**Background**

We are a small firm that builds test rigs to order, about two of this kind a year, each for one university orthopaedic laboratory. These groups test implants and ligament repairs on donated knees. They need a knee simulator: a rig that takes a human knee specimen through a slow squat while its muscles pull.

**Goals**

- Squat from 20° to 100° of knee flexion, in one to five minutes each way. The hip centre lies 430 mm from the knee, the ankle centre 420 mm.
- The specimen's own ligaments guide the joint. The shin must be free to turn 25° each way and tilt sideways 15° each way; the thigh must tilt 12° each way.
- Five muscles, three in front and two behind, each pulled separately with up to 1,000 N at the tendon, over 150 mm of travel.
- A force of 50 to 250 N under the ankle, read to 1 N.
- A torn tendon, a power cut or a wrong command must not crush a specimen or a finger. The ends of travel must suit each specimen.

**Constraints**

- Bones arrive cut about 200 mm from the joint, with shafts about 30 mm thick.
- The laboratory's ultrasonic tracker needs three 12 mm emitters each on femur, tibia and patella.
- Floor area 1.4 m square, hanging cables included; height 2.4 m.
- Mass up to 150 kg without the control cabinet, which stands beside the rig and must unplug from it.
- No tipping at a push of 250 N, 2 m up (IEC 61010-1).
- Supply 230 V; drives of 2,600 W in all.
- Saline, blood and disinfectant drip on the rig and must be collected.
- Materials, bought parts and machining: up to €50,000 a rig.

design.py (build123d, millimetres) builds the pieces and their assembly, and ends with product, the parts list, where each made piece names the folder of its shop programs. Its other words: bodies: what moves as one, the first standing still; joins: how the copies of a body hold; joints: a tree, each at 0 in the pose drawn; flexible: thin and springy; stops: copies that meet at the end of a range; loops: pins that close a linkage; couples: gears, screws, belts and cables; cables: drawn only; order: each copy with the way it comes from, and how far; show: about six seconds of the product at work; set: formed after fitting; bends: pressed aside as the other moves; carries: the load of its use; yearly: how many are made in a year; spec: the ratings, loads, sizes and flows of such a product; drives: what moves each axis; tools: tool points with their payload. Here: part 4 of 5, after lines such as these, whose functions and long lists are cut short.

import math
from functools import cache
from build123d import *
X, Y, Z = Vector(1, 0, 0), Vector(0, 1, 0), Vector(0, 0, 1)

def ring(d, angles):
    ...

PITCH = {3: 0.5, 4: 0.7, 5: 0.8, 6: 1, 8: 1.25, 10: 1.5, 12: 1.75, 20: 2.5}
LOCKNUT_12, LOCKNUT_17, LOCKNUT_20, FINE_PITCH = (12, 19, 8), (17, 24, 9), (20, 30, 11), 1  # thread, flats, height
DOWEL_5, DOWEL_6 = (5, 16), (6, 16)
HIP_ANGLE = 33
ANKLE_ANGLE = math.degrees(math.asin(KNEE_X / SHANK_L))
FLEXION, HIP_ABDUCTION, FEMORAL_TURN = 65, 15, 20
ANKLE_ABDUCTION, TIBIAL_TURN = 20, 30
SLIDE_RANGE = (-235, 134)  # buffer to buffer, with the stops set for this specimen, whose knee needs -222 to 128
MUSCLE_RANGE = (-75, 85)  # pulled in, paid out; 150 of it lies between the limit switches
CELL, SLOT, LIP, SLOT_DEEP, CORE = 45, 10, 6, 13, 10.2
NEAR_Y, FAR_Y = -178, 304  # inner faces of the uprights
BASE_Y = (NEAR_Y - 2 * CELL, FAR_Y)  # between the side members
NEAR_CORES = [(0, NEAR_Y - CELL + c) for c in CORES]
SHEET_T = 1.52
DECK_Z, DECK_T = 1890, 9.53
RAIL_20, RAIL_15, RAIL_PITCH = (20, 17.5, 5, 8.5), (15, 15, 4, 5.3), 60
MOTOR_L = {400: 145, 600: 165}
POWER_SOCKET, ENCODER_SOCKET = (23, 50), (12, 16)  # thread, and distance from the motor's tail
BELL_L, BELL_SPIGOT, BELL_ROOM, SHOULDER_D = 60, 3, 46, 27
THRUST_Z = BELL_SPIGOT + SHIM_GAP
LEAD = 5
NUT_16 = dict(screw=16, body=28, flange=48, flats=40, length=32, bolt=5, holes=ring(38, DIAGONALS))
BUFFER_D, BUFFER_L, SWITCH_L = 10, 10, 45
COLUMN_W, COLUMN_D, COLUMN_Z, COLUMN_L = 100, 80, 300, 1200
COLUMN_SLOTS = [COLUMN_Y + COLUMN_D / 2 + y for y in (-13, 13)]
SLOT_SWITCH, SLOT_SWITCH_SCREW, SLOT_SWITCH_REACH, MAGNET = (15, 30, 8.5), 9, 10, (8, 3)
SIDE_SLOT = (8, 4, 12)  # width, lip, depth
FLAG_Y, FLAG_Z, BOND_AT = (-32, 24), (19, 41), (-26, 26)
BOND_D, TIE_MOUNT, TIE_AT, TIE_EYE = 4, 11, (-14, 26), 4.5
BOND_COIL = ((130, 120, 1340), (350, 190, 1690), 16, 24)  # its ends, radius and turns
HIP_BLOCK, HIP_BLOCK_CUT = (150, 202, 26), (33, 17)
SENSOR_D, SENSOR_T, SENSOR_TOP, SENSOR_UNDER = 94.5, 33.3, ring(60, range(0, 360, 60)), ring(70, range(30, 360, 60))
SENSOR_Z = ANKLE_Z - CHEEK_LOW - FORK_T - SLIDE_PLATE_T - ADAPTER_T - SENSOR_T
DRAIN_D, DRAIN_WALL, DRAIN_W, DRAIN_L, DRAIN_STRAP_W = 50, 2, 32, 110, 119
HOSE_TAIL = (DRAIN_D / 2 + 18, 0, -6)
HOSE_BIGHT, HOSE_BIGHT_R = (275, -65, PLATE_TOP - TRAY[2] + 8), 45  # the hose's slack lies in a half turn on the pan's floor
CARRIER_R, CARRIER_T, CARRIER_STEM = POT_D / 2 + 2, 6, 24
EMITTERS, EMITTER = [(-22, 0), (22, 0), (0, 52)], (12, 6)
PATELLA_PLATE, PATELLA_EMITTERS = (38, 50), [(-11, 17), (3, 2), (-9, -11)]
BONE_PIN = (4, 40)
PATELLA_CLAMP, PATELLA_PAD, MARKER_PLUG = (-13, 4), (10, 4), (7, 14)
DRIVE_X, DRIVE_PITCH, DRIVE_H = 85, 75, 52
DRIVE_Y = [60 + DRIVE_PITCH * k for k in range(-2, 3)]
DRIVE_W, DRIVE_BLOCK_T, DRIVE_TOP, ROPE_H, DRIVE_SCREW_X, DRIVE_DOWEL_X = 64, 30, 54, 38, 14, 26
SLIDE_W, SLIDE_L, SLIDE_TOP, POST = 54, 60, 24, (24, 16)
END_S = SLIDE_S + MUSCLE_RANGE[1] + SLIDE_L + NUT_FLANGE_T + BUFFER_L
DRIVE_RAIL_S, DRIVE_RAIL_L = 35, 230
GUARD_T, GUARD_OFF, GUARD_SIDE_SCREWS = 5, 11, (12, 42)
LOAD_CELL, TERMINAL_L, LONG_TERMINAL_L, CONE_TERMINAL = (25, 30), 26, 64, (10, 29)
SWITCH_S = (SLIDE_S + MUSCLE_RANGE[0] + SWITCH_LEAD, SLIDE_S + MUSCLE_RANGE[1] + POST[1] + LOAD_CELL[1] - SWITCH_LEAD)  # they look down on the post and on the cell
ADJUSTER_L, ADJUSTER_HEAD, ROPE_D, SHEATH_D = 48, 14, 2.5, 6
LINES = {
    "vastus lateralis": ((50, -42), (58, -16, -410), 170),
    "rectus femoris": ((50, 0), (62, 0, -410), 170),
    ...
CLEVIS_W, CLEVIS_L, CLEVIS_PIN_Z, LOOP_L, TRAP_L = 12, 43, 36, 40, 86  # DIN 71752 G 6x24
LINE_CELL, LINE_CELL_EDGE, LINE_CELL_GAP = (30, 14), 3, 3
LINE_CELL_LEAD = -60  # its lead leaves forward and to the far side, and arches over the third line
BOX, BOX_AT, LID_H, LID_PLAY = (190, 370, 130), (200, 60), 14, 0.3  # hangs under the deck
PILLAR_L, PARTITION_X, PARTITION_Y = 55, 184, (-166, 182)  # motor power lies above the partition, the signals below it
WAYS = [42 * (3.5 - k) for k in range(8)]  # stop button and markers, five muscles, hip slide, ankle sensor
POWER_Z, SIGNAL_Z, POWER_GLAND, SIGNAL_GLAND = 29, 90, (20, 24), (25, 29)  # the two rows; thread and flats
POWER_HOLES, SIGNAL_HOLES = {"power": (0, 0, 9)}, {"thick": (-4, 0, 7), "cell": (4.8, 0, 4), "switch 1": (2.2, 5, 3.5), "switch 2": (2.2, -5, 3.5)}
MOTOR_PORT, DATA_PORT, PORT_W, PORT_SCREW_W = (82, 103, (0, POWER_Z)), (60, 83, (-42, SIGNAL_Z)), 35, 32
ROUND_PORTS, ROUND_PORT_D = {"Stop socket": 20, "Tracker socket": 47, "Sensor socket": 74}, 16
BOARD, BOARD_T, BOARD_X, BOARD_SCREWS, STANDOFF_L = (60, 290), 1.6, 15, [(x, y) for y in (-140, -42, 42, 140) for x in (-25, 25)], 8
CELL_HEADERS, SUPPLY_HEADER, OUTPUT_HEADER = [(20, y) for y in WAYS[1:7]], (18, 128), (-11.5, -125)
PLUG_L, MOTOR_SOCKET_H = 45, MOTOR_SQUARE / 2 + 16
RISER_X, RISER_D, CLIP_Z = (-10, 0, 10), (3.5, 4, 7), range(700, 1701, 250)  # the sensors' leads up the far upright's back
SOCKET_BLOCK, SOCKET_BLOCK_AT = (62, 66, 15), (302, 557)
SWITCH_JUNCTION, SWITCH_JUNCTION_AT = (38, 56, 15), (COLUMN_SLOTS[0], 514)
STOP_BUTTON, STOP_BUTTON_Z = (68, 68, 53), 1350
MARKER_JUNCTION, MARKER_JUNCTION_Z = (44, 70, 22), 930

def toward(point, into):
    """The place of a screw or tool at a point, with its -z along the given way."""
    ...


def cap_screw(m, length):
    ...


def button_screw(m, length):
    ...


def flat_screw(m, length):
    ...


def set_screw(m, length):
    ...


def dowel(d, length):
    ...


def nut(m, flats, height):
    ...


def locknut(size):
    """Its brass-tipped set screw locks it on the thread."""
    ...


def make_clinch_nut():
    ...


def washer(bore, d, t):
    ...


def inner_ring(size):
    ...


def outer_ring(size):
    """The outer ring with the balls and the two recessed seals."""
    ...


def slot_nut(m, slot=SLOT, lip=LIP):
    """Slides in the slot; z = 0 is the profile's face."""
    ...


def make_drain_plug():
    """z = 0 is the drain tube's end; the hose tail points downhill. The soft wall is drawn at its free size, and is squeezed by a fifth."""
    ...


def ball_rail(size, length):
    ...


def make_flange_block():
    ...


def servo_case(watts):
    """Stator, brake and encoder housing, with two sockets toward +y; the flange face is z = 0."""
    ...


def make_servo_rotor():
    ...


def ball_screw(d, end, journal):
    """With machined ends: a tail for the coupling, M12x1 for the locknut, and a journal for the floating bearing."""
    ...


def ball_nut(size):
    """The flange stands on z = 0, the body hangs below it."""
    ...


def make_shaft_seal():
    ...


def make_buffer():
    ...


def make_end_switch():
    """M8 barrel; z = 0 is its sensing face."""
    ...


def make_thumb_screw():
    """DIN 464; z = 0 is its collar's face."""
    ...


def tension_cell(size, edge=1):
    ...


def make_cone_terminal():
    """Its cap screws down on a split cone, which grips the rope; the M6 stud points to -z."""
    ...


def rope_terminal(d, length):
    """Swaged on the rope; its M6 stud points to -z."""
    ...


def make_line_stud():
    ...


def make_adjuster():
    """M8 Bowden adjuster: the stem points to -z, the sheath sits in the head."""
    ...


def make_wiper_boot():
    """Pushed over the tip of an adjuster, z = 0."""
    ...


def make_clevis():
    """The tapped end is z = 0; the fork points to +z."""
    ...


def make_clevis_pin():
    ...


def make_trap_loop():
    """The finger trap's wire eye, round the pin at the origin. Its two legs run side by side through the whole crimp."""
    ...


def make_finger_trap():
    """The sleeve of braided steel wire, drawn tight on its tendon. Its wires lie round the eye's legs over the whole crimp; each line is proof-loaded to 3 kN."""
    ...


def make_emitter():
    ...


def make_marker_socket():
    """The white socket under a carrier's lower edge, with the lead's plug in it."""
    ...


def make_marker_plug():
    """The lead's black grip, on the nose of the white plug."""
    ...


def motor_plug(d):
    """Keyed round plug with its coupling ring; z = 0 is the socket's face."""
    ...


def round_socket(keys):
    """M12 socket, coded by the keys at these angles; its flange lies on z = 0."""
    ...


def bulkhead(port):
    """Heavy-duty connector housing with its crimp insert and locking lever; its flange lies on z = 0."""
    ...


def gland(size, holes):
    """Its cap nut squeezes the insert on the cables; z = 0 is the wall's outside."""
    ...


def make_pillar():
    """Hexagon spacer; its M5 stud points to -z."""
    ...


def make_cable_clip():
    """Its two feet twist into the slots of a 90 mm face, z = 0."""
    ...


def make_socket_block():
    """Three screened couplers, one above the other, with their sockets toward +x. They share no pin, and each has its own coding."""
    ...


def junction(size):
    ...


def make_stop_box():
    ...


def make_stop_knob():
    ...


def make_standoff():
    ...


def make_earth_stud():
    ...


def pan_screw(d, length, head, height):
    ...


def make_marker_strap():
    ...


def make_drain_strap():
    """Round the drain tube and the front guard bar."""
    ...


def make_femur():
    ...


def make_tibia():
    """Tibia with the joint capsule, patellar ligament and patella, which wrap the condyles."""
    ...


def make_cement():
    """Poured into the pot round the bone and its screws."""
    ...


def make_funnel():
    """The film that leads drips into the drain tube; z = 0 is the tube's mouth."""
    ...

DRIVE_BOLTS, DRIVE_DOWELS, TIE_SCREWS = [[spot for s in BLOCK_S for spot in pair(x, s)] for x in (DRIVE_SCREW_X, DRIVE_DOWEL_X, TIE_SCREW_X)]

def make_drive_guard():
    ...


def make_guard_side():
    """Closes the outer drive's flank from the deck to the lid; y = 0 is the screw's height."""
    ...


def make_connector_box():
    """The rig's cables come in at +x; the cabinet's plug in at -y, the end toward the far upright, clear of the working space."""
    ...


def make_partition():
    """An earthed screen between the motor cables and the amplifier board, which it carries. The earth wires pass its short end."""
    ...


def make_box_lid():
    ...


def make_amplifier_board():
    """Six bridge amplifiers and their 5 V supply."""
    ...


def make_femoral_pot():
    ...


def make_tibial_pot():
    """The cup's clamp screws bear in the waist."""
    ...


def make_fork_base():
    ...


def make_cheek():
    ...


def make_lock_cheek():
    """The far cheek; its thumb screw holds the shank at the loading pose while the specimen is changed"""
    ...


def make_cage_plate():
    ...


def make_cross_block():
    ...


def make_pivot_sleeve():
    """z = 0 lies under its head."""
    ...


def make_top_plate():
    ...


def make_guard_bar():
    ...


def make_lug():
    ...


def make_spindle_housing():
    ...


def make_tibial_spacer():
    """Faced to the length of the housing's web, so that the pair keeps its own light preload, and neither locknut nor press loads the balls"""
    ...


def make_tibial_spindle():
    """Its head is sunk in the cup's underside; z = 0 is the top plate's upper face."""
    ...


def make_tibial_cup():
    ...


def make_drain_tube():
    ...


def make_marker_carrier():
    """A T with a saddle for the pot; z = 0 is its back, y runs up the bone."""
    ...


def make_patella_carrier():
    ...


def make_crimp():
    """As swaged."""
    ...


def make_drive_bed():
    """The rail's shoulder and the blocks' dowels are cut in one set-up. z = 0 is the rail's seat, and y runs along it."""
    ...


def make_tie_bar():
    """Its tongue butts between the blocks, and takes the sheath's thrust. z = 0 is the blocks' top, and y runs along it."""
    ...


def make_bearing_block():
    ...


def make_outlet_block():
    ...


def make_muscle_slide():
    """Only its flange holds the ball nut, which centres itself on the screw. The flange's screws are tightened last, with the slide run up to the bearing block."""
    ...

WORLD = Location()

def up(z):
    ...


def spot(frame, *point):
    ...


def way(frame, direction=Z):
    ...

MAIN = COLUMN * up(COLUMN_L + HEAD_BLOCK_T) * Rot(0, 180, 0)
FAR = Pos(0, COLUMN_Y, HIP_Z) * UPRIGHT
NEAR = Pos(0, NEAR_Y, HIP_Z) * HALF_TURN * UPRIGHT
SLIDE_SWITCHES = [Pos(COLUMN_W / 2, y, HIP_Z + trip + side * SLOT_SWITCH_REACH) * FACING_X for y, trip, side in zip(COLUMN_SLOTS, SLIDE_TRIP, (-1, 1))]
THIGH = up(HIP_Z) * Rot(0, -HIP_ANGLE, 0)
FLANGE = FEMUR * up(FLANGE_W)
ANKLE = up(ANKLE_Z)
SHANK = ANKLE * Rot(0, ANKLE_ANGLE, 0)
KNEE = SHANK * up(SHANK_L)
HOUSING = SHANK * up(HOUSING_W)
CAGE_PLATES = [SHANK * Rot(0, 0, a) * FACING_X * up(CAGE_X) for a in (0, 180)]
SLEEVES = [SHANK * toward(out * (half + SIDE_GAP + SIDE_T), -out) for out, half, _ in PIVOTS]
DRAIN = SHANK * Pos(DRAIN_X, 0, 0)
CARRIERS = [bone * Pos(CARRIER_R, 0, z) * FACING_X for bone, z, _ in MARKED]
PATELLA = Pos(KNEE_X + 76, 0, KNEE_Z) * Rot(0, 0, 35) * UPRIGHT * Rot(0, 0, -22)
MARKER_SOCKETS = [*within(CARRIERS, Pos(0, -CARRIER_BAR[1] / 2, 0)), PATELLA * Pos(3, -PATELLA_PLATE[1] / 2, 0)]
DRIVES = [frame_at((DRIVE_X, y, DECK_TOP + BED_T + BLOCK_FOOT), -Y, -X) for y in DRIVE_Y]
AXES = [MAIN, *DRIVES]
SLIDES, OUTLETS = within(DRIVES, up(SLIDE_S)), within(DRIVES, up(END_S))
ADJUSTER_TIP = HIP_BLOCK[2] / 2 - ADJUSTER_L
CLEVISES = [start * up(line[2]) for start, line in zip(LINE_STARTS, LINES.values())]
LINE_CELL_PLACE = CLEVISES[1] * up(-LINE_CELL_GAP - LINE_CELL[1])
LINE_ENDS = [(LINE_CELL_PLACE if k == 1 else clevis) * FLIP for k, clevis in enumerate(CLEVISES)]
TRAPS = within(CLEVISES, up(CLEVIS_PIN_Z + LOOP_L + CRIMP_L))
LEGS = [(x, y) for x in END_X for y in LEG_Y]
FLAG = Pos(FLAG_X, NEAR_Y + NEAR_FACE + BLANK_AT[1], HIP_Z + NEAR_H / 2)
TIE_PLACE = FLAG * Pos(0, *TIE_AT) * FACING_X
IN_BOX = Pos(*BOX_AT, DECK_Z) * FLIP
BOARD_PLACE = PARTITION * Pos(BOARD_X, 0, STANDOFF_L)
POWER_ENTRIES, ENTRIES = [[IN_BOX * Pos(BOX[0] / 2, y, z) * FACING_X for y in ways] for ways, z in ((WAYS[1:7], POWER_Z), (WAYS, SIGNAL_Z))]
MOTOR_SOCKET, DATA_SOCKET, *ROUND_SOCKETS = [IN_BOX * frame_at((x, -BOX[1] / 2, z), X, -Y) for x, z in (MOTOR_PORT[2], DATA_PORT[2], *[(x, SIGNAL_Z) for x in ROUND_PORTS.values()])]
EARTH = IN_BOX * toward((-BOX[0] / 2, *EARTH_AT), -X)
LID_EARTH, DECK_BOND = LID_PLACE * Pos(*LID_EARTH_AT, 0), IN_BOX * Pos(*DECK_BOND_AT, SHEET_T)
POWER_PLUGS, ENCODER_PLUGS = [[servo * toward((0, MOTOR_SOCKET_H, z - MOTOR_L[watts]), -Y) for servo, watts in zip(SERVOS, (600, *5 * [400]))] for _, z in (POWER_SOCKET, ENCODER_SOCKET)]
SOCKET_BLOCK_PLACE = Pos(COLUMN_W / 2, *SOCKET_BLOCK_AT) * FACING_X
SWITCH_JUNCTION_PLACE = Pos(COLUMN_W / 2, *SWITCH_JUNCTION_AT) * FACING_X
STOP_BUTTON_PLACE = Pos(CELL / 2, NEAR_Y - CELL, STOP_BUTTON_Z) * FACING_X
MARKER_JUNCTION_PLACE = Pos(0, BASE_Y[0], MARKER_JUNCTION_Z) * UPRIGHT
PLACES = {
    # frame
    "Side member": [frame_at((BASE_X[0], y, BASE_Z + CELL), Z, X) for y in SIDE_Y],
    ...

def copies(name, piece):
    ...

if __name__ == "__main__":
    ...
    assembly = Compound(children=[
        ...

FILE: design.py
        *copies("Fork base", make_fork_base()),  # Fork base
        *copies("Fork screw", flat_screw(5, 30)),  # Fork screw
        *copies("Cheek", make_cheek()),  # Cheek
        *copies("Lock cheek", make_lock_cheek()),  # Lock cheek
        *copies("Ankle lock", make_thumb_screw()),  # Ankle lock
        *copies("Cross block", make_cross_block()),  # Cross block
        *copies("Ankle outer ring", outer_ring("6002")),  # Ankle outer ring
        *copies("Ankle inner ring", inner_ring("6002")),  # Ankle inner ring
        *copies("Pivot sleeve", make_pivot_sleeve()),  # Pivot sleeve
        *copies("Pivot screw", cap_screw(6, 30)),  # Pivot screw
        *copies("Ankle stop pin", dowel(6, 12)),  # Ankle stop pin
        *copies("Cage plate", make_cage_plate()),  # Cage plate
        *copies("Lug", make_lug()),  # Lug
        *copies("Lug screw", cap_screw(4, 20)),  # Lug screw
        *copies("Top plate", make_top_plate()),  # Top plate
        *copies("Top plate screw", cap_screw(5, 20)),  # Top plate screw
        *copies("Guard bar", make_guard_bar()),  # Guard bar
        *copies("Cage screw", cap_screw(6, 130)),  # Cage screw
        *copies("Spindle housing", make_spindle_housing()),  # Spindle housing
        *copies("Housing screw", cap_screw(4, 16)),  # Housing screw
        *copies("Tibial outer ring", outer_ring("7003")),  # Tibial outer ring
        *copies("Tibial inner ring", inner_ring("7003")),  # Tibial inner ring
        *copies("Tibial spacer", make_tibial_spacer()),  # Tibial spacer
        *copies("Shaft seal", make_shaft_seal()),  # Shaft seal
        *copies("Tibial spindle", make_tibial_spindle()),  # Tibial spindle
        *copies("Tibial locknut", locknut(LOCKNUT_17)),  # Tibial locknut
        *copies("Lock screw", cap_screw(4, 12)),  # Lock screw
        *copies("Clamp screw", set_screw(5, 16)),  # Clamp screw
        *copies("Tibial cup", make_tibial_cup()),  # Tibial cup
        *copies("Cup screw", cap_screw(6, 12)),  # Cup screw
        *copies("Drain tube", make_drain_tube()),  # Drain tube
        *copies("Drain plug", make_drain_plug()),  # Drain plug
        *copies("Drain strap", make_drain_strap()),  # Drain strap
        *copies("Drip funnel", make_funnel()),  # Drip funnel
        *copies("Femoral pot", make_femoral_pot()),  # Femoral pot
        *copies("Tibial pot", make_tibial_pot()),  # Tibial pot
        *copies("Pot screw", set_screw(6, 25)),  # Pot screw
        *copies("Bone cement", make_cement()),  # Bone cement
        *copies("Femur", make_femur()),  # Femur
        *copies("Tibia", make_tibia()),  # Tibia
        *copies("Marker carrier", make_marker_carrier()),  # Marker carrier
        *copies("Marker strap", make_marker_strap()),  # Marker strap
        *copies("Patella carrier", make_patella_carrier()),  # Patella carrier
        *copies("Bone pin", dowel(*BONE_PIN)),  # Bone pin
        *copies("Patella washer", washer(3.2, 9, 0.8)),  # Patella washer
        *copies("Patella screw", pan_screw(2.9, 6.5, 5.6, 2.4)),  # Patella screw
        *copies("Emitter", make_emitter()),  # Emitter
        *copies("Marker socket", make_marker_socket()),  # Marker socket
        *copies("Marker plug", make_marker_plug()),  # Marker plug
        *copies("Bearing block", make_bearing_block()),  # Bearing block
        *copies("Outlet block", make_outlet_block()),  # Outlet block
        *copies("Drive bed", make_drive_bed()),  # Drive bed
        *copies("Drive dowel", dowel(*DOWEL_5)),  # Drive dowel
        *copies("Tie bar", make_tie_bar()),  # Tie bar
        *copies("Tie screw", cap_screw(6, 16)),  # Tie screw
        *copies("Drive screw", cap_screw(8, 40)),  # Drive screw
        *copies("Drive rail", ball_rail(RAIL_15, DRIVE_RAIL_L)),  # Drive rail
        *copies("Drive rail screw", cap_screw(4, 20)),  # Drive rail screw
        *copies("Flange block", make_flange_block()),  # Flange block
        *copies("Muscle slide", make_muscle_slide()),  # Muscle slide
        *copies("Muscle slide screw", cap_screw(5, 60)),  # Muscle slide screw
        *copies("Muscle motor", servo_case(400)),  # Muscle motor
        *copies("Muscle rotor", make_servo_rotor()),  # Muscle rotor
        *copies("Muscle ball screw", ball_screw(16, END_S, "6000")),  # Muscle ball screw
        *copies("Muscle ball nut", ball_nut(NUT_16)),  # Muscle ball nut
        *copies("Muscle nut screw", cap_screw(5, 16)),  # Muscle nut screw
        *copies("Outlet outer ring", outer_ring("6000")),  # Outlet outer ring
        *copies("Outlet inner ring", inner_ring("6000")),  # Outlet inner ring
        *copies("Drive buffer", make_buffer()),  # Drive buffer
        *copies("Drive stop", cap_screw(8, 12)),  # Drive stop
        *copies("Drive switch", make_end_switch()),  # Drive switch
        *copies("Switch nut", nut(8, 13, 4)),  # Switch nut
        *copies("Load cell", tension_cell(LOAD_CELL)),  # Load cell
        *copies("Load cell screw", cap_screw(6, 25)),  # Load cell screw
        *copies("Drive terminal", make_cone_terminal()),  # Drive terminal
        *copies("Drive adjuster", make_adjuster()),  # Drive adjuster
        *copies("Drive adjuster nut", nut(8, 13, 6.8)),  # Drive adjuster nut
        *copies("Drive guard", make_drive_guard()),  # Drive guard
        *copies("Guard screw", button_screw(4, 12)),  # Guard screw
        *copies("Guard side", make_guard_side()),  # Guard side
        *copies("Guard spacer", washer(4.3, 10, GUARD_OFF)),  # Guard spacer
        *copies("Guard side screw", button_screw(4, 25)),  # Guard side screw
        *copies("Hip adjuster", make_adjuster()),  # Hip adjuster
        *copies("Hip adjuster nut", nut(8, 13, 6.8)),  # Hip adjuster nut
        *copies("Wiper boot", make_wiper_boot()),  # Wiper boot
        *copies("Line terminal", rope_terminal(5, TERMINAL_L)),  # Line terminal
        *copies("Long terminal", rope_terminal(6.5, LONG_TERMINAL_L)),  # Long terminal
        *copies("Line cell", tension_cell(LINE_CELL, LINE_CELL_EDGE)),  # Line cell
        *copies("Line stud", make_line_stud()),  # Line stud
        *copies("Line nut", nut(6, 10, LINE_CELL_GAP)),  # Line nut
        *copies("Clevis", make_clevis()),  # Clevis
        *copies("Clevis pin", make_clevis_pin()),  # Clevis pin
        *copies("Trap loop", make_trap_loop()),  # Trap loop
        *copies("Crimp", make_crimp()),  # Crimp
        *copies("Finger trap", make_finger_trap()),  # Finger trap
        *copies("Connector box", make_connector_box()),  # Connector box
        *copies("Box pillar", make_pillar()),  # Box pillar
        *copies("Partition", make_partition()),  # Partition
        *copies("Box screw", button_screw(5, 10)),  # Box screw
        *copies("Box lid", make_box_lid()),  # Box lid
        *copies("Lid screw", pan_screw(3, 6, 5.6, 2.4)),  # Lid screw

        *copies("Clinch nut", make_clinch_nut()),  # Clinch nut
        *copies("Standoff", make_standoff()),  # Standoff
        *copies("Amplifier board", make_amplifier_board()),  # Amplifier board
        *copies("Board screw", pan_screw(3, 6, 5.6, 2.4)),  # Board screw
        *copies("Cable entry", gland(SIGNAL_GLAND, SIGNAL_HOLES)),  # Cable entry
        *copies("Entry nut", nut(*SIGNAL_GLAND, 4)),  # Entry nut
        *copies("Power gland", gland(POWER_GLAND, POWER_HOLES)),  # Power gland
        *copies("Gland nut", nut(*POWER_GLAND, 3)),  # Gland nut
        *copies("Motor socket", bulkhead(MOTOR_PORT)),  # Motor socket
        *copies("Data socket", bulkhead(DATA_PORT)),  # Data socket
        *copies("Port screw", cap_screw(4, 12)),  # Port screw
        *copies("Port nut", nut(4, 7, 3.2)),  # Port nut
        *copies("Stop socket", round_socket([45, 225])),  # Stop socket
        *copies("Tracker socket", round_socket([45])),  # Tracker socket
        *copies("Sensor socket", round_socket([45])),  # Sensor socket
        *copies("Socket nut", nut(ROUND_PORT_D, 19, 3)),  # Socket nut
        *copies("Earth stud", make_earth_stud()),  # Earth stud
        *copies("Earth washer", washer(4.3, 8, 0.5)),  # Earth washer
        *copies("Bond screw", button_screw(4, 10)),  # Bond screw
        *copies("Earth nut", nut(4, 7, 3.2)),  # Earth nut
        *copies("Motor plug", motor_plug(POWER_SOCKET[0])),  # Motor plug
        *copies("Encoder plug", motor_plug(ENCODER_SOCKET[0])),  # Encoder plug
        *copies("Cable clip", make_cable_clip()),  # Cable clip
        *copies("Socket block", make_socket_block()),  # Socket block
        *copies("Stop button box", make_stop_box()),  # Stop button box
        *copies("Stop button", make_stop_knob()),  # Stop button
        *copies("Marker junction", junction(MARKER_JUNCTION)),  # Marker junction
        *copies("Switch junction", junction(SWITCH_JUNCTION)),  # Switch junction
        *copies("Junction screw", cap_screw(4, 16)),  # Junction screw
        *copies("Junction slot nut", slot_nut(4)),  # Junction slot nut
        *copies("Column slot nut", slot_nut(4, *SIDE_SLOT[:2])),  # Column slot nut
    ])


# ================================================================ the product
ALU, PROFILE, SHEET, INOX, POM = "aluminium 6061-T6", "aluminium 6063-T6", "aluminium 5052-H32", "stainless steel 304", "acetal (POM)"
SATIN, BRIGHT, BLACK, STEEL, DULL = "anodised aluminium", "aluminium", "#1c1c1e anodised aluminium", "stainless steel", "#8f8b86 stainless steel"
SLIDE_SERVO = "servo motor 600 W, 230 V, 1.9 N m, 3000 rpm, 60 mm flange, IP65, with thermal protector, 24 V brake and absolute encoder"
MUSCLE_SERVO = "servo motor 400 W, 230 V, 1.27 N m, 3000 rpm, 60 mm flange, IP65, with thermal protector, 24 V brake and absolute encoder"
SLIDE_SCREW, MUSCLE_SCREW = "ball screw 20 x 5 with flange nut, ends machined", "ball screw 16 x 5 with flange nut, ends machined"
THRUST_PAIR = "paired angular contact ball bearings 7201, 12 x 32 x 20"
HUB_BEARING = "taper roller bearing 32006, 30 x 55 x 17, greased"
FEMORAL_BEARING, NEEDLE_BEARING = "sealed angular contact ball bearing 7004, 20 x 42 x 12", "needle thrust bearing AXK 3552 with two races AS 3552"
TIBIAL_BEARING = "sealed angular contact ball bearing 7003 AC, 17 x 35 x 10, for matched pairs with light preload"
SPECIMEN = "human knee specimen"
CLEVIS = "clevis DIN 71752 G 6x24 with clip pin"
STOP_SWITCH = "emergency stop button in its box, two normally closed contacts, 24 V 2 A"
MUSCLES = list(LINES)


def made(folder, material, finish, threads=None):
    return {"folder": folder, "material": material, "finish": finish, **({"threads": threads} if threads else {})}


def bought(name, finish=None, material=None, grams=None, threads=None):
    given = {"finish": finish, "material": material, "grams": grams, "threads": threads}
    return {"bought": name, **{key: value for key, value in given.items() if value}}


def inside(d, start, end, pitch=None):
    return [{"male": False, "d": d, "pitch": pitch or PITCH[d], "from": start, "to": end}]


def outside(d, start, end, pitch=None):
    return [{**inside(d, start, end, pitch)[0], "male": True}]


def socket_threads(watts):
    return [t for d, z in (POWER_SOCKET, ENCODER_SOCKET) for t in outside(d, (0, MOTOR_SOCKET_H, z - MOTOR_L[watts]), (0, MOTOR_SOCKET_H - 11, z - MOTOR_L[watts]), 1)]


SCREW_END = outside(12, (0, 0, THRUST_Z), (0, 0, THRUST_Z - LOCKNUT_12[2] - 2), FINE_PITCH)
OUTLET_THREADS = [t for (x, y), _, _ in LINES.values() for t in inside(8, (x, y, HIP_BLOCK[2] / 2), (x, y, -HIP_BLOCK[2] / 2))]
SENSOR_THREADS = [t for x, y in SENSOR_TOP for t in inside(6, (x, y, SENSOR_T), (x, y, SENSOR_T - 10))] + [t for x, y in SENSOR_UNDER for t in inside(6, (x, y, 0), (x, y, 11))]


def each(*names):
    """All copies of these pieces; "Name-2" stands for itself."""
    return [c for n in names for c in ([f"{n}-{k + 1}" for k in range(len(PLACES[n]))] if n in PLACES else [n])]


def share(k, parts, *names):
    """The k-th of so many equal shares of each piece's copies."""
    return [c for n in names for c in each(n)[k * len(PLACES[n]) // parts:(k + 1) * len(PLACES[n]) // parts]]


def place_of(copy):
    name, _, number = copy.rpartition("-")
    return PLACES[name][int(number) - 1]


def joined(first, second, how):
    first, second = each(*first.split(", ")), each(*second.split(", "))
    return [[a, b, how] for a, b in zip(first, second * len(first) if len(second) == 1 else second)]


def listed(vector):
    return [round(v, 5) for v in vector]


# ---------------------------------------------------------------- what moves as one
FEMORAL_MARKER_PARTS = each("Marker carrier-1", "Marker strap-1", "Marker socket-1", "Marker plug-1") + share(0, 3, "Emitter")
FEMORAL_SPINDLE_PARTS = each("Femoral cup", "Femoral inner ring", "Needle cage", "Femoral locknut", "Femoral washer", "Femoral clamp screw")
TERMINALS = each("Line terminal-1", "Long terminal") + each("Line terminal")[1:]
BODIES = {
    "frame": each("Base plate"),
    "slide screw": each("Slide ball screw", "Slide rotor", "Foot inner ring", "Thrust inner ring-1", "Locknut-1", "Coupling-1"),
    "carriage": each("Carriage", "Carriage screw", "Nut block", "Switch magnet", "Neck screw", "Slide ball nut", "Slide nut screw", "End cap", "End cap screw", "Hub plate", "Hub plate screw", "Hub plate dowel", "Hub", "Hub screw", "Hub outer ring")
    + each("Guide block")[:4],
    "near carriage": each("Near carriage", "Near carriage screw", "Guide block-5", "Near cap", "Near cap screw", "Side guard", "Side guard screw", "Near block", "Near block screw", "Hip outer ring",
                          "Blanking screw-1", "Cable flag", "Tie mount", "Flag screw", "Earth washer-2", "Earth nut-2"),
    "yoke": each("Yoke", "Far stub", "Near stub", "Stub screw", "Hip locknut", "Hip stop pin", "Hub inner ring", "Hip inner ring", "Yoke outer ring"),
    "thigh": each("Hip block", "Hip pin", "Hip plug", "Hip pin screw", "Hip bush", "Hip spacer", "Yoke inner ring", "Thigh bar", "Bar top screw", "Bar end screw", "Femoral flange", "Femoral outer ring", "Needle race", "Hip adjuster", "Hip adjuster nut", "Wiper boot"),
    "femur": FEMORAL_SPINDLE_PARTS + each("Draw bolt", "Femoral pot", "Femur") + share(0, 2, "Pot screw", "Bone cement") + FEMORAL_MARKER_PARTS,
    "ankle cross": each("Cross block", "Pivot sleeve", "Pivot screw", "Ankle stop pin", "Ankle inner ring"),
    "cage": each("Top plate", "Top plate screw", "Cage plate", "Lug", "Lug screw", "Guard bar", "Cage screw", "Spindle housing", "Housing screw", "Tibial outer ring", "Shaft seal", "Lock screw", "Drain tube", "Drain plug", "Drain strap", "Drip funnel")
    + each("Ankle outer ring")[2:],
    "tibia": each("Tibial spindle", "Tibial inner ring", "Tibial spacer", "Tibial locknut", "Tibial cup", "Cup screw", "Clamp screw", "Tibial pot", "Tibia", "Patella carrier", "Bone pin", "Patella washer", "Patella screw")
    + share(1, 2, "Pot screw", "Bone cement", "Marker carrier", "Marker strap") + each("Emitter")[3:] + each("Marker socket")[1:] + each("Marker plug")[1:],
}
for k, muscle in enumerate(MUSCLES):
    BODIES[f"{muscle} slide"] = share(k, 5, "Muscle slide", "Muscle slide screw", "Flange block", "Muscle ball nut", "Muscle nut screw", "Load cell", "Load cell screw", "Drive terminal")
    BODIES[f"{muscle} screw"] = share(k, 5, "Muscle ball screw", "Muscle rotor", "Outlet inner ring", "Slip coupling") + share(k + 1, 6, "Thrust inner ring", "Locknut")
    BODIES[f"{muscle} line"] = share(k, 5, "Clevis", "Clevis pin", "Trap loop", "Crimp", "Finger trap") + [TERMINALS[k]] + (each("Line cell", "Line stud", "Line nut") if k == 1 else [])

JOINS = [
    *joined("Thrust outer ring", "Head block, Bearing block", "press"), *joined("Thrust inner ring", "Slide ball screw, Muscle ball screw", "press"),
    *joined("Coupling, Slip coupling", "Slide ball screw, Muscle ball screw", "clamp"), *joined("Coupling, Slip coupling", "Slide rotor, Muscle rotor", "clamp"),
    *joined("Foot inner ring", "Slide ball screw", "press"), *joined("Slit seal", "Column", "glue"), *joined("Switch magnet", "Nut block", "glue"), *joined("Outlet inner ring", "Muscle ball screw", "press"),
    *joined("Hub outer ring", "Hub", "press"), *joined("Hub inner ring, Hip stop pin", "Far stub", "press"), *joined("Hip inner ring", "Near stub", "press"),
    *joined("Near stub, Yoke outer ring", "Yoke", "press"), *joined("Hip bush", "Hip block", "press"), *joined("Hub plate dowel", "Carriage", "press"),
    *[[dowel_, f"Drive bed-{k // len(DRIVE_DOWELS) + 1}", "press"] for k, dowel_ in enumerate(each("Drive dowel"))],
    *joined("Femoral outer ring", "Femoral flange", "press"), *joined("Femoral inner ring", "Femoral cup", "press"),
    *joined("Ankle outer ring", "Cheek, Lock cheek, Cage plate", "press"), *joined("Ankle inner ring", "Pivot sleeve", "press"), *joined("Ankle stop pin", "Cross block", "press"),
    *joined("Tibial outer ring, Shaft seal", "Spindle housing", "press"), *joined("Tibial inner ring", "Tibial spindle", "press"),
    *joined("Bone cement", "Femoral pot, Tibial pot", "glue"), *joined("Bone cement", "Femur, Tibia", "glue"),
    *joined("Marker strap", "Femoral pot, Tibial pot", "tie"), *joined("Marker strap", "Marker carrier", "tie"),
    *joined("Drain tube, Guard bar-2", "Drain strap", "tie"), *joined("Drain plug", "Drain tube", "press"),
    *joined("Drip funnel", "Drain tube", "clamp"),  # the film is tucked into the tube's mouth and taped there
    *joined("Emitter", ", ".join(3 * ["Marker carrier-1"] + 3 * ["Marker carrier-2"] + 3 * ["Patella carrier-1"]), "glue"),
    *joined("Marker socket", "Marker carrier, Patella carrier", "glue"), *joined("Marker plug", "Marker socket", "glue"), *joined("Patella carrier", "Bone pin", "glue"), *joined("Tibia", "Bone pin", "press"),
    *joined("Trap loop", "Clevis pin", "linked"), *joined("Finger trap", "Trap loop", "crimp"), *joined("Crimp", "Finger trap", "crimp"),
    *joined("Drip tray", "Base plate", "rests"), *joined("Wiper boot", "Hip adjuster-2", "press"),
    *joined("Clinch nut, Earth stud-1", "Connector box", "press"), *joined("Earth stud-2", "Box lid", "press"), *joined("Standoff", "Partition", "press"),
    *joined("Member cap", "End member-1, End member-1, End member-2, End member-2", "press"), *joined("Bearer cap", "Deck bearer-1, Deck bearer-1, Deck bearer-2, Deck bearer-2", "press"),
    *joined("Cable clip", "Far upright", "clamp"), *joined("Tie mount", "Cable flag", "glue"),
]


def joint(name, kind, on, moves, frame, axis, limits=None, **more):
    return {"name": name, "type": kind, "on": on, "moves": moves, "at": listed(frame.position), "axis": listed(way(frame, axis)), **({"range": list(limits)} if limits else {}), **more}


JOINTS = [
    joint("hip slide", "slide", "frame", "carriage", FAR, Y, SLIDE_RANGE, after={muscle: -40 for muscle in MUSCLES}),
    joint("slide screw", "hinge", "frame", "slide screw", MAIN, -Z),
    joint("near guide", "slide", "frame", "near carriage", NEAR, Y, SLIDE_RANGE),
    joint("hip flexion", "hinge", "carriage", "yoke", THIGH, -Y, (-HIP_ANGLE, FLEXION - HIP_ANGLE)),
    joint("hip abduction", "hinge", "yoke", "thigh", THIGH, X, (-HIP_ABDUCTION, HIP_ABDUCTION), holds_by="load"),  # free; the specimen leads it
    joint("femoral rotation", "hinge", "thigh", "femur", FLANGE, Z, (-FEMORAL_TURN, FEMORAL_TURN), holds_by=["Femoral washer-1", "Femoral flange-1"]),  # free if both screws are eased
    joint("ankle flexion", "hinge", "frame", "ankle cross", ANKLE, Y, (-ANKLE_ANGLE, FLEXION - ANKLE_ANGLE)),
    joint("ankle abduction", "hinge", "ankle cross", "cage", SHANK, X, (-ANKLE_ABDUCTION, ANKLE_ABDUCTION)),
    joint("tibial rotation", "hinge", "cage", "tibia", HOUSING, Z, (-TIBIAL_TURN, TIBIAL_TURN)),
]
COUPLES = [{"follows": "slide screw", "drive": "hip slide", "ratio": -360 / LEAD, "between": ["Slide ball screw-1", "Slide ball nut-1"], "unit": True}]
# Thrust = torque x 2 pi x 0.9 / lead; the servos give three times their torque for a moment.
# The drives' current limits spare the specimen: 700 N on the slide; on a muscle 1400 N while it pulls in and 700 N while it pays out, so that the tendon gets 1000 N either way.
# Behind these limits, hip and ankle bear HIP_LOAD, more than the slide's rated thrust, and each muscle has its slip coupling.
#   At 1.4 N m it lets the motor pull 1580 N, and gives way to the knee at 1980 N, brake or no brake; the drive then finds its zero again on a limit switch.
#   Rope and eye, both of grade 1960, break at 4.4 and 4.3 kN, which is 1.5 x LINE_LOAD; both cells are safe to 1.4 x what reaches them.
# Only the middle line has a cell at its tendon. The other four are calibrated against it, for both directions and over the hip's height.
MOTORS = [{"joint": "hip slide", "by": ["Slide motor-1", "Slide rotor-1"], "rated": 2100, "peak": 6000, "speed": 100, "brake": True}]
ENDS = [{"joint": "hip slide", "at": at, "between": pair_} for at, pair_ in zip(SLIDE_RANGE, (["Slide ball nut-1", "Slide buffer-1"], ["Nut block-1", "Slide buffer-2"]))]
for k, muscle in enumerate(MUSCLES):
    JOINTS += [
        joint(muscle, "slide", "frame", f"{muscle} slide", SLIDES[k], Z, MUSCLE_RANGE),
        joint(f"{muscle} screw", "hinge", "frame", f"{muscle} screw", DRIVES[k], Z),
        # The fittings hang on the rope, and are drawn as sliding along its line. Paid out further than the knee takes up, the rope goes slack
        joint(f"{muscle} line", "slide", "thigh", f"{muscle} line", CLEVISES[k], Z, MUSCLE_RANGE, slack=True),
    ]
    COUPLES += [
        {"follows": f"{muscle} screw", "drive": muscle, "ratio": -360 / LEAD, "between": share(k, 5, "Muscle ball screw", "Muscle ball nut"), "unit": True},
        {"follows": f"{muscle} line", "drive": muscle, "ratio": 1, "cable": True},
    ]
    MOTORS.append({"joint": muscle, "by": share(k, 5, "Muscle motor", "Muscle rotor"), "rated": 1400, "peak": 1580, "speed": 100, "brake": True})
    ENDS += [{"joint": muscle, "at": at, "between": [*share(k, 5, part), f"Drive buffer-{2 * k + n}"]} for at, part, n in zip(MUSCLE_RANGE, ("Muscle slide", "Muscle ball nut"), (1, 2))]


# ---------------------------------------------------------------- cables
def via(body, frame, point, direction=None):
    return body, spot(frame, *point), way(frame, Vector(direction)) if direction else None


def free(body, *points):
    """Points of a hanging loop, which a cable passes in a smooth curve."""
    return [via(body, WORLD, point) for point in points]


def cable(d, finish, *points):
    ways = [given or (c[1] - p).normalized() + (p - a[1]).normalized() for a, (_, p, given), c in zip(points[:1] + points, points, points[1:] + points[-1:])]
    return {"d": d, "finish": finish, "through": [[body, listed(p), listed(w.normalized())] for (body, p, _), w in zip(points, ways)]}


def entering(k, name):
    """Through its hole in the gland of the k-th way."""
    place, holes = (POWER_ENTRIES[k - 1], POWER_HOLES) if name == "power" else (ENTRIES[k], SIGNAL_HOLES)
    return [via("frame", place, (*holes[name][:2], z), -Z) for z in (34, -12)]


def to_socket(socket, x=0, y=0, k=None):
    """To a socket's back; from the k-th way a cable turns into a lane of its own."""
    turn = [] if k is None else [via("frame", socket, (x, y, min(-20, 42 - WAYS[k] - BOX[1] / 2)), Z)]
    return [*turn, via("frame", socket, (x, y, -14), Z)]


def to_motors(k):
    return [*entering(k, "power"), *to_socket(MOTOR_SOCKET, 12 * k - 42, 0, k)]


def to_data(k, name):
    return [*entering(k, name), *to_socket(DATA_SOCKET, 8 * k - 28, {"thick": 0, "switch 1": 7, "switch 2": 12}[name], k)]


def on_board(xy, direction):
    return via("frame", BOARD_PLACE, (*xy, BOARD_T + 7), direction)


def from_plug(plug, run=10):
    return [via("frame", plug, (0, 0, PLUG_L - 10 + z), Z) for z in (0, run)]


def over_the_edge(k, x, y):
    """Down past the box's front, on the way to the k-th gland."""
    return via("frame", WORLD, (BOX_AT[0] + BOX[0] / 2 + x, (y + ENTRIES[k].position.Y) / 2, DECK_Z + 10), -Z)


def under_the_box(n, k):
    """From the far upright, below the cabinet's plugs, and up to the k-th gland."""
    y = ENTRIES[k].position.Y
    return free("frame", (150, 285 + 8 * n, 1700), (300, 265 + 8 * n, 1700), (372 + 8 * n, y + 22, 1765))


def riser(n, k):
    """From its coupler up the far upright in the clips."""
    start = via("frame", SOCKET_BLOCK_PLACE, (SOCKET_BLOCK[0] / 2 - 28 + 10 * n, SOCKET_BLOCK[1] / 2, SOCKET_BLOCK[2] / 2), Y)
    clipped = [via("frame", WORLD, (RISER_X[n], FAR_Y + CELL + 7, z), Z) for z in CLIP_Z]
    return [start, *free("frame", (56, 350, 625 + 6 * n), (30 + 4 * n, FAR_Y + CELL + 18, 648 + 6 * n)), *clipped, *free("frame", (45, FAR_Y + CELL + 22, 1755 - 10 * n), (95, 335, 1725 - 8 * n)), *under_the_box(n + 2, k)]


def switch_lead(n):
    """Down its side slot; the loop above the junction lets the switch be set 80 higher."""
    y, x = COLUMN_SLOTS[n], (-6, 4)[n]
    loop = [via("frame", WORLD, (u, y, z), heading) for u, z, heading in ((SLOT_X, 700, -Z), (62, 672, X), (92, 690, X), (110, 655, -Z))]
    return [via("frame", SLIDE_SWITCHES[n], (0, -SLOT_SWITCH[1] / 2, SLOT_X - COLUMN_W / 2), -Y), *loop, *free("frame", (75, COLUMN_SLOTS[0] + x, 595)), to_junction(x, 1, -Y)]


def coiled(start, end, radius, turns):
    """The spiral of a retractile lead."""
    axis = Vector(end) - Vector(start)
    frame = toward(start, -axis)
    return [via("frame", frame, (*ring(2 * radius, [90 * k])[0], axis.length * k / (4 * turns))) for k in range(4 * turns + 1)]


def in_slot(x, y, z, leaving, name):
    """Up a slot of the near upright, and across to the first gland."""
    return [via("frame", WORLD, (x, y, h), Z) for h in (z, 1660)] + [*free("frame", leaving, (280, y + 30, 1775), (365, y / 2 - 25, 1795)), *entering(0, name)]


ORANGE, GREEN, JET, GREY, TENDON = "orange rubber", "#2f7d46 rubber", "black rubber", "grey plastic", "#e6d5a8 fabric"
TENDON_ENDS = [(11, -13, 63), (15, 0, 69), (11, 13, 63), (-26, -27, -62), (-26, 27, -62)]  # on the tibia, from the knee's centre
SHEATH_BENDS = [[(45, -42, 110)], [(74, 0, 100), (95, 0, 190)], [(32, 42, 105), (4, 42, 163)], [(-55, -20, 100), (-55, 30, 165)], [(-60, 55, 110)]]  # above the hip block
SHEATH_LOOP = [(-530, 0.9, 1920), (-600, 0.7, 1700), (-400, 0.5, 1460)]  # it leaves each sheath 100 to spare at the lower stop
# A rope, 7 x 19 of grade 1960, comes with its lower terminal swaged on. It is threaded up through both adjusters and the sheath, cut to length, and screwed into the cone terminal.
CABLES = []
for k, muscle in enumerate(MUSCLES):
    outlet, drive, slide, gap = LINES[muscle][0], DRIVES[k], f"{muscle} slide", DRIVE_PITCH / 2
    sheath = [
        via("frame", OUTLETS[k], (0, ROPE_H, ADJUSTER_L + 6), Z), via("frame", OUTLETS[k], (0, ROPE_H, ADJUSTER_L + 40), Z),
        *free("frame", *[(x, share_y * DRIVE_Y[k], z) for x, share_y, z in SHEATH_LOOP]),
        *[via("thigh", THIGH, point) for point in SHEATH_BENDS[k][::-1]], *[via("thigh", THIGH, (*outlet, HIP_BLOCK[2] / 2 + z), -Z) for z in (ADJUSTER_HEAD + 4, 6)],
    ]
    tail = -BELL_L - MOTOR_L[400]
    lane = lambda height, start, out: [via("frame", drive, (gap, height, z), -Z) for z in (start, tail + 10)] + [over_the_edge(k + 1, out, DRIVE_Y[k] - gap)]
    from_switch = lambda n: via("frame", PLACES["Drive switch"][2 * k + n], (0, 0, -SWITCH_L), -Z)
    CABLES += [
        cable(SHEATH_D, JET, *sheath),
        cable(ROPE_D, STEEL, via(slide, PLACES["Drive terminal"][k], (0, 0, CONE_TERMINAL[1]), Z), *sheath, via("thigh", THIGH, (*outlet, ADJUSTER_TIP), -Z),
              via(f"{muscle} line", LINE_ENDS[k], (0, 0, LONG_TERMINAL_L if k == 1 else TERMINAL_L), -Z)),
        cable(9, TENDON, via(f"{muscle} line", TRAPS[k], (0, 0, TRAP_L), Z), ("tibia", spot(KNEE, *TENDON_ENDS[k]), way(TRAPS[k]))),
        cable(9, ORANGE, *from_plug(POWER_PLUGS[k + 1]), via("frame", drive, (-12, 150, tail - 5), -Z), over_the_edge(k + 1, 70, DRIVE_Y[k] + 24), *to_motors(k + 1)),
        cable(7, GREEN, *from_plug(ENCODER_PLUGS[k + 1]), via("frame", drive, (6, 125, tail - 25), -Z), over_the_edge(k + 1, 108, DRIVE_Y[k]), *to_data(k + 1, "thick")),
        cable(4, GREY, via(slide, SLIDES[k], (LOAD_CELL[0] / 2, ROPE_H, POST[1] + LOAD_CELL[1] / 2), X), via(slide, SLIDES[k], (gap, ROPE_H - 10, 60), Z), via("frame", drive, (gap, 5, END_S - 12), -Y),
              *lane(-20, END_S - 50, 84), *entering(k + 1, "cell"), on_board(CELL_HEADERS[k], -Z)),
        cable(3.5, JET, from_switch(0), via("frame", drive, (gap / 2, 112, SWITCH_S[0] - 25), -Z), *lane(80, -40, 91), *to_data(k + 1, "switch 1")),
        cable(3.5, JET, from_switch(1), via("frame", drive, (gap / 2, 112, SWITCH_S[1] - 25), -Z), *lane(86, SWITCH_S[1] - 90, 97), *to_data(k + 1, "switch 2")),
    ]

BEHIND, SLOT_X = FAR_Y + CELL + 30, COLUMN_W / 2 - 6
to_block = lambda n: via("frame", SOCKET_BLOCK_PLACE, (SOCKET_BLOCK[0] / 2 + 14, n * SOCKET_BLOCK[1] / 3, SOCKET_BLOCK[2] / 2), -X)
to_junction = lambda x, y, direction: via("frame", SWITCH_JUNCTION_PLACE, (x, y * SWITCH_JUNCTION[1] / 2, SWITCH_JUNCTION[2] / 2), direction)
to_adapter = lambda x, y, direction: via("frame", MARKER_JUNCTION_PLACE, (x, y * MARKER_JUNCTION[1] / 2, MARKER_JUNCTION[2] / 2), direction)
from_marker = lambda body, n: via(body, PLACES["Marker plug"][n], (0, 0, MARKER_PLUG[1]), Z)
past_partition = lambda x: via("frame", IN_BOX, (x, PARTITION_Y[0] - 8, SHEET_T + PILLAR_L), -Z)
EARTH_WIRE, TO_EARTH = "green-yellow plastic", via("frame", EARTH, (0, 0, 12), -Z)
CABLES += [
    # hip slide: motor and brake, encoder, and the two limit switches, which keep a core each behind their junction
    cable(9, ORANGE, *from_plug(POWER_PLUGS[0]), *free("frame", (200, 268, 1690), (330, 245, 1700), (395, 185, 1790)), *to_motors(6)),
    cable(7, GREEN, *from_plug(ENCODER_PLUGS[0]), *under_the_box(0, 6)[1:], *to_data(6, "thick")),
    *[cable(3.5, JET, *switch_lead(n)) for n in (0, 1)],
    cable(3.5, JET, via("frame", SWITCH_JUNCTION_PLACE, (SWITCH_JUNCTION[0] / 2, -10, SWITCH_JUNCTION[2] / 2), X), *free("frame", (52, 345, 503), (50, 372, 518)), to_block(-1)),
    cable(RISER_D[0], JET, *riser(0, 6), *to_data(6, "switch 1")),
    # the load cell in the middle line has four cores and a screen of its own, through its coupler to amplifier 6; so has the ankle sensor, to its socket
    cable(2, "white plastic", via("rectus femoris line", LINE_CELL_PLACE * Rot(0, 0, LINE_CELL_LEAD), (LINE_CELL[0] / 2, 0, LINE_CELL[1] / 2), X), *free("rectus femoris line", (176, 38, 943), (175, 50, 873)),
          *free("frame", (10, 95, 740), (-60, 140, 640), (-110, 260, 600), (-40, BEHIND + 10, 585), (30, BEHIND - 4, 580)), to_block(1)),
    cable(RISER_D[1], GREY, *riser(1, 6), *entering(6, "cell"), on_board(CELL_HEADERS[5], -Z)),
    cable(7, GREY, via("frame", WORLD, (0, SENSOR_D / 2 + 14, SENSOR_Z + 14), Y), *free("frame", (-20, 125, 245), (-78, 200, 215), (-82, 330, 262), (-35, BEHIND, 370), (20, BEHIND + 4, 520)), to_block(0)),
    cable(RISER_D[2], GREY, *riser(2, 7), *entering(7, "thick"), *to_socket(ROUND_SOCKETS[2])),
    # inside the box: the amplifiers' supply and outputs, and the earth wire
    cable(3, GREY, on_board(SUPPLY_HEADER, Z), *[via("frame", IN_BOX, (-30, y, SIGNAL_Z - 10), -Y) for y in (70, -100)], *to_socket(DATA_SOCKET, 12, -10)),
    cable(4, GREY, on_board(OUTPUT_HEADER, Z), *to_socket(DATA_SOCKET, 22, -9)),
    cable(3, EARTH_WIRE, via("frame", MOTOR_SOCKET, (-36, 10, -14), -Z), TO_EARTH),
    # the deck and the lid each have their own earth wire; the lid's is long enough to let it hang
    cable(3, EARTH_WIRE, via("frame", DECK_BOND, (0, -3, 2), -Y), via("frame", IN_BOX, (-65, -120, 18)), TO_EARTH),
    cable(3, EARTH_WIRE, via("frame", LID_EARTH, (0, 0, 12), Z), *[via("frame", IN_BOX, p) for p in ((-30, -90, 114), (-70, -90, 114), (-82, -150, 100))], past_partition(-82), via("frame", IN_BOX, (-66, -150, 34)), TO_EARTH),
    # the drain hose lies in the tray, with slack for the ankle's whole range
    cable(11, "clear", via("cage", DRAIN * up(DRAIN_W), HOSE_TAIL, X), *free("frame", (175, -10, 255), (217, -20, 186)),
          *[via("frame", Pos(*HOSE_BIGHT) * Rot(0, 0, a), (0, HOSE_BIGHT_R, 0), X) for a in (0, -90, -180)]),
    # stop button
    cable(7, JET, via("frame", STOP_BUTTON_PLACE, (0, STOP_BUTTON[1] / 2 + 16, 20), Y), via("frame", WORLD, (33, NEAR_CORES[1][1], STOP_BUTTON_Z + 120), Z),
          *in_slot(CELL / 2 - 9, NEAR_CORES[1][1], STOP_BUTTON_Z + 200, (60, NEAR_CORES[1][1], 1740), "thick"), via("frame", IN_BOX, (30, 100, SIGNAL_Z + 22), -Y), *to_socket(ROUND_SOCKETS[0], k=6)),
    # The moving hip's bonding lead is retractile, and is gripped at both ends. Its coil holds 2.4 m, closes to 100, and is drawn out to between 310 and 620.
    cable(BOND_D, JET, via("near carriage", FLAG, (2.2, *BOND_AT), (1, 4, 0)), *[via("near carriage", TIE_PLACE, (x, 0, TIE_EYE), X) for x in (-3, 6)],
          *free("near carriage", (25, -70, 1168), (30, 40, 1204)), *coiled(*BOND_COIL), *free("frame", (385, 200, 1755)),
          *entering(7, "cell"), past_partition(58), *[via("frame", IN_BOX, (x, -160, 46), -X) for x in (40, -68)], TO_EARTH),
    # markers
    cable(4, JET, from_marker("femur", 0), *free("femur", (107, -55, 786)), *free("frame", (73, -80, 698), (41, -110, 595), (-15, -140, 466), (-70, -210, 420), (-45, -282, 580)), to_adapter(-12, -1, Y)),
    cable(4, JET, from_marker("tibia", 1), *free("tibia", (222, -52, 535)), *free("frame", (138, -90, 417), (78, -110, 350), (-6, -135, 268), (-85, -200, 265), (-50, -295, 480)), to_adapter(0, -1, Y)),
    cable(4, JET, from_marker("tibia", 2), *free("frame", (254, -65, 617), (214, -85, 589), (154, -120, 584), (103, -160, 621), (94, -205, 717), (115, -230, 826), (128, -250, 895), (120, -290, 945), (60, -295, 880)), to_adapter(12, -1, Y)),
    cable(4, JET, to_adapter(0, 1, Y), *in_slot(0, BASE_Y[0] + 8, MARKER_JUNCTION_Z + 130, (4, BASE_Y[0] - 22, 1740), "cell"), via("frame", IN_BOX, (50, 110, SIGNAL_Z + 22), -Y), *to_socket(ROUND_SOCKETS[1], k=6)),
]
for n, (place, body, reach) in enumerate(zip([*CARRIERS, PATELLA], ("femur", "tibia", "tibia"), (30, -14, 34))):
    for i, (x, y) in enumerate(PATELLA_EMITTERS if n == 2 else EMITTERS):  # each emitter's wire loops down to the socket
        rim = via(body, place, (x + math.copysign(EMITTER[0] / 2, reach), y, CARRIER_T + 3), (reach, 0, 8))
        low = (MARKER_SOCKETS[n].position - place.position).length
        CABLES.append(cable(1.2, GREY, rim, via(body, place, (reach + 5 * i, -low - 4 * i, CARRIER_T + 12), -Y), via(body, MARKER_SOCKETS[n], (7 * i - 7, -2.5, CARRIER_T), (0, 1, -2))))


# ---------------------------------------------------------------- order of assembly
def put(names, direction=None, travel=60, **more):
    names = each(*names.split(", ")) if isinstance(names, str) else names
    return [{"put": names, **({"from": listed(direction), "travel": travel} if direction else {}), **more}]


def along_axis(names, travel=40, sign=1):
    """Each copy comes along its own z, as a screw does; one step for each way."""
    steps = {}
    for copy in each(*names.split(", ")) if isinstance(names, str) else names:
        steps.setdefault(tuple(round(v, 4) + 0 for v in way(place_of(copy)) * sign), []).append(copy)
    return [step for direction, group in steps.items() for step in put(group, Vector(direction), travel)]


def group(name, direction, travel, *steps, **more):
    return [{"group": name, "steps": [s for step in steps for s in step]}, *put([f"@{name}"], direction, travel, **more)]


def bearing(kind, number, sign=1, travel=40):
    rings = [f"{kind} outer ring-{number}", f"{kind} inner ring-{number}"]
    return put(rings, way(place_of(rings[0])) * sign, travel)


def motor_end(k, motor):
    """Thrust bearings, locknut, shim, bell, coupling and motor go on from the screw's tail."""
    back = -way(AXES[k])
    return [*bearing("Thrust", k + 1, -1, 60), *put(share(k, 6, "Locknut"), back, 40), *put(share(k, 6, "Thrust shim"), back, 40), *put(share(k, 6, "Motor bell"), back, 70),
            *put([each("Coupling", "Slip coupling")[k]], back, 70), *put(motor, back, 50), *along_axis(share(k, 6, "Motor screw"), 170)]


def muscle_drive(k):
    out = way(DRIVES[k])
    mine = lambda *names: share(k, 5, *names)
    return [
        *group(f"{MUSCLES[k]} bed", Z, 40, put(mine("Drive bed")), along_axis(mine("Drive dowel")), put(mine("Drive rail"), Z), along_axis(mine("Drive rail screw")), put(mine("Flange block"), out, 190)),
        *group(f"{MUSCLES[k]} screw set", Z, 130,
               put(mine("Muscle ball screw", "Muscle ball nut")), put(mine("Muscle slide"), -out, 240), along_axis(mine("Muscle nut screw")),
               bearing("Outlet", k + 1), put(mine("Load cell"), Z), along_axis(mine("Load cell screw")), along_axis(mine("Drive terminal"), 20),
               group(f"{MUSCLES[k]} bearing block", -out, 70, put(mine("Bearing block")), along_axis([mine("Drive buffer")[0], mine("Drive stop")[0]], 15)),
               group(f"{MUSCLES[k]} outlet block", out, 30, put(mine("Outlet block")), along_axis([mine("Drive buffer")[1], mine("Drive stop")[1]], 15),
                     group(f"{MUSCLES[k]} adjuster", out, 40, put(mine("Drive adjuster")), put(mine("Drive adjuster nut"), -out, 45))),
               motor_end(k + 1, mine("Muscle motor", "Muscle rotor"))),
        *along_axis(mine("Drive screw"), 50), *along_axis(mine("Muscle slide screw"), 80),
        *put(mine("Tie bar"), Z), *along_axis(mine("Tie screw")), *along_axis(mine("Drive switch"), 30, -1), *along_axis(mine("Switch nut")),
    ]


def pivot(k, name, plate, *more):
    """Bearing and sleeve are pressed into the loose plate, with the anvil through its bore; the sleeve's pilot then slides into the cross block."""
    return [*group(name, way(SLEEVES[k]), 30, put(plate), bearing("Ankle", k + 1), along_axis(share(k, 4, "Pivot sleeve")), *more), *along_axis(share(k, 4, "Pivot screw"), 50)]

def muscle_line(k):
    down = way(CLEVISES[k])
    mine = lambda *names: share(k, 5, *names)
    cell = [put("Line stud", -down, 20), put("Line nut", -down, 20), put("Line cell", -down, 20)] if k == 1 else []
    return group(f"{MUSCLES[k]} line", way(THIGH, X if k < 3 else -X), 40,
                 put(mine("Trap loop")), put(mine("Crimp"), down, 20), put(mine("Finger trap"), down, 20), put(mine("Clevis"), -down, 20), along_axis(mine("Clevis pin"), 20), *cell, put([TERMINALS[k]], -down, 20))


def marker(k, carrier, direction):
    return group(f"marker {k + 1}", direction, 20, put(carrier), along_axis(share(k, 3, "Emitter"), 10), along_axis(share(k, 3, "Marker socket"), 12), along_axis(share(k, 3, "Marker plug"), 12))


THIGH_UP, SHANK_UP = way(THIGH), way(SHANK)
RAISED = {copy: [0, 0, 40] for body in ("carriage", "near carriage", "yoke", "thigh") for copy in BODIES[body]}
RAISED.update({copy: [0, 0, 40] for copy in FEMORAL_SPINDLE_PARTS})
NEAR_RAISED = {copy: [0, 0, 180] for copy in each("Guide block-5", "Near carriage", "Near carriage screw", "Near cap", "Near cap screw", "Side guard", "Side guard screw")}
INTO_BOX = way(IN_BOX)
ORDER = [
    # base: the core screws are started in the ends, slid into the slots, and tightened through the side members
    *put("Side member-2"),
    *[step for k, side in enumerate((-X, X)) for step in group(f"cross member {k + 1}", side, 460, put(share(k, 2, "Cross member")), along_axis(share(k, 4, "Member screw")))],
    *put(each("Base slot nut")[:6], -Y, 580), *put("Side member-1", X, 720),
    *group("far upright", -X, 480, put("Far upright"), along_axis(each("Post screw")[4:])), *put("Bracket slot nut-5", X, 430), *put("Bracket slot nut-6", -X, 370),
    *along_axis(each("Member screw")[8:]), *put("End member", Y, 800), *put(each("Base slot nut")[6:], Y, 760),
    *[step for k, (_, y) in enumerate(LEGS) for step in group(f"leg {k + 1}", Y if y > 0 else -Y, 60, put(share(k, 4, "Leg")), along_axis(share(k, 6, "Post screw")))], *put("Levelling foot", -Z, 30), *along_axis("Member cap", 12),
    *group("base plate", Z, 60, put("Base plate"), put("Near upright", Z), along_axis("Upright screw")), *along_axis("Base plate screw"), *put("Drip tray", Z), *put("Column stand", Z),
    *put(each("Bracket slot nut")[:4], Z, 1700), *put("Corner bracket", Z), *along_axis("Bracket screw", 18), *put("Slot plate", Z, 1530),
    # hip slide
    *group("linear unit", None, None,
           put("Column"), put("Far rail", -Y), along_axis("Far rail screw"), put(each("Guide block")[:4], Z, 560), put("Column slot nut", -Z, 300), along_axis("Blanking screw-2"),
           put("Slide switch", Z, 700), along_axis("Slide switch screw", 20),
           group("slide screw set", Z, 1300, put("Slide ball screw, Slide ball nut"), put("Nut block", Z, 540), along_axis("Slide nut screw"), along_axis("Switch magnet", 10)),
           group("lower stop", -Z, 540, put("Stop block-1"), along_axis("Slide buffer-1", 20)), group("upper stop", Z, 280, put("Stop block-2"), along_axis("Slide buffer-2", 20)),
           put("Slit seal-1", -Y, 30), put("Slit seal-2", -Y, 30), put("Stop clamp", -Y, 30), along_axis("Stop screw"),
           bearing("Foot", 1),  # pressed on while the screw's bare tail can stand on the anvil
           put("Head block", Z, 100), along_axis("Head block screw", 70), motor_end(0, each("Slide motor", "Slide rotor")),
           put("Foot block", -Z), along_axis("Foot block screw", 70),
           put("Carriage", -Y), along_axis("Carriage screw, Neck screw, Hub plate dowel"), along_axis("End cap", 30), along_axis("End cap screw", 20), path=[[0, -10, 0], [0, 0, 320]]),
    *along_axis("Column screw", 70), *along_axis("Stand screw", 100),
    *put("Slot bar", Z, 1700), *put("Near rail", Y), *along_axis("Near rail screw"), *put("Guide block-5", Z, 440), *put("Near carriage", Y), *along_axis("Near carriage screw"),
    *put("Near cap", Y), *along_axis("Near cap screw", 20), *along_axis("Side guard"), *along_axis("Side guard screw"),
    # hip
    *group("hip axle", None, None,
           put("Yoke"), bearing("Yoke", 1), along_axis("Hip spacer", 40, -1), bearing("Yoke", 2), along_axis("Near stub"),
           group("far stub", Y, 30, put("Far stub"), along_axis("Hip stop pin")), along_axis("Stub screw", 80),
           group("hub", Y, 70, put("Hub"), bearing("Hub", 1, -1), bearing("Hub", 2, -1)), along_axis("Hip locknut"), put("Hub plate", Y), along_axis("Hub screw"),
           bearing("Hip", 1), put("Near block", -Y, 40), along_axis("Blanking screw-1"), path=[[0, -10, 0], [200, 0, 0]], aside=NEAR_RAISED),
    *along_axis("Hub plate screw", 35),
    *[step for n, side in enumerate((1, -1, -1, 1)) for step in put([f"Near block screw-{n + 1}"], path=[[0, 30, 0], listed(way(THIGH, X) * side * 150)])],
    *group("cable flag", Z, 40, put("Cable flag"), along_axis("Flag screw-3"), along_axis("Earth washer-2"), along_axis("Earth nut-2"), along_axis("Tie mount", 10)), *along_axis(each("Flag screw")[:2]),
    *group("thigh", -THIGH_UP, 70,
           put("Hip block"), put("Hip bush", path=[listed(way(THIGH, -X) * 14), listed(THIGH_UP * 40)]), put("Thigh bar", -THIGH_UP), along_axis("Bar top screw"), along_axis("Hip adjuster", 60), along_axis("Hip adjuster nut"), along_axis("Wiper boot", 20, -1),
           group("femoral bearing", -THIGH_UP, 40, put("Femoral flange"), bearing("Femoral", 1)), along_axis("Bar end screw"),
           group("femoral spindle", -THIGH_UP, 60, put("Femoral cup"), put("Needle cage, Needle race", THIGH_UP, 45)),
           along_axis("Femoral locknut"), along_axis("Femoral washer"), along_axis("Femoral clamp screw")),
    *along_axis("Hip pin", 130), *along_axis("Hip plug"), *along_axis("Hip pin screw"),
    # ankle
    *group("force sensor", Z, 60, put("Pedestal"), put("Force sensor", Z), along_axis("Sensor screw", 70)), *along_axis("Pedestal screw", 160), *put("Adapter plate", Z), *along_axis("Adapter screw"),
    *group("gimbal", Z, 60,
           put("Cross block"), along_axis("Ankle stop pin"),
           pivot(3, "rear cage plate", "Cage plate-2", put("Lug", way(CAGE_PLATES[1])), along_axis("Lug screw")), pivot(2, "front cage plate", "Cage plate-1"),
           pivot(0, "near cheek", "Cheek"), pivot(1, "far cheek", "Lock cheek"), along_axis("Ankle lock"),
           put("Fork base", -Z), put("Slide plate", -Z), along_axis("Fork screw")),
    *along_axis("Slide plate screw", 20),
    *group("tibial bearing", SHANK_UP, 80,
           put("Top plate"), put("Spindle housing", SHANK_UP), along_axis("Housing screw"), bearing("Tibial", 1, -1), along_axis("Tibial spacer", 60), bearing("Tibial", 2), put("Shaft seal", SHANK_UP),
           put("Tibial spindle", SHANK_UP, 80), along_axis("Tibial locknut"), along_axis("Lock screw"),
           put("Tibial cup", SHANK_UP), along_axis("Cup screw", 70)),
    *along_axis("Top plate screw", 30), *put("Guard bar", SHANK_UP), *along_axis("Cage screw", 140),
    *group("drain", way(SHANK, X), 60, put("Drain tube"), put("Drain plug", -SHANK_UP, 20)), *put("Drain strap", in_place="wound"), *put("Drip funnel", SHANK_UP, 40),
    # the junctions, while the slots are open at the top
    *put("Junction slot nut", Z, 1400), *put("Socket block, Switch junction, Stop button box, Stop button", X), *put("Marker junction", -Y), *along_axis("Junction screw", 70), *put("Cable clip", Y, 20),
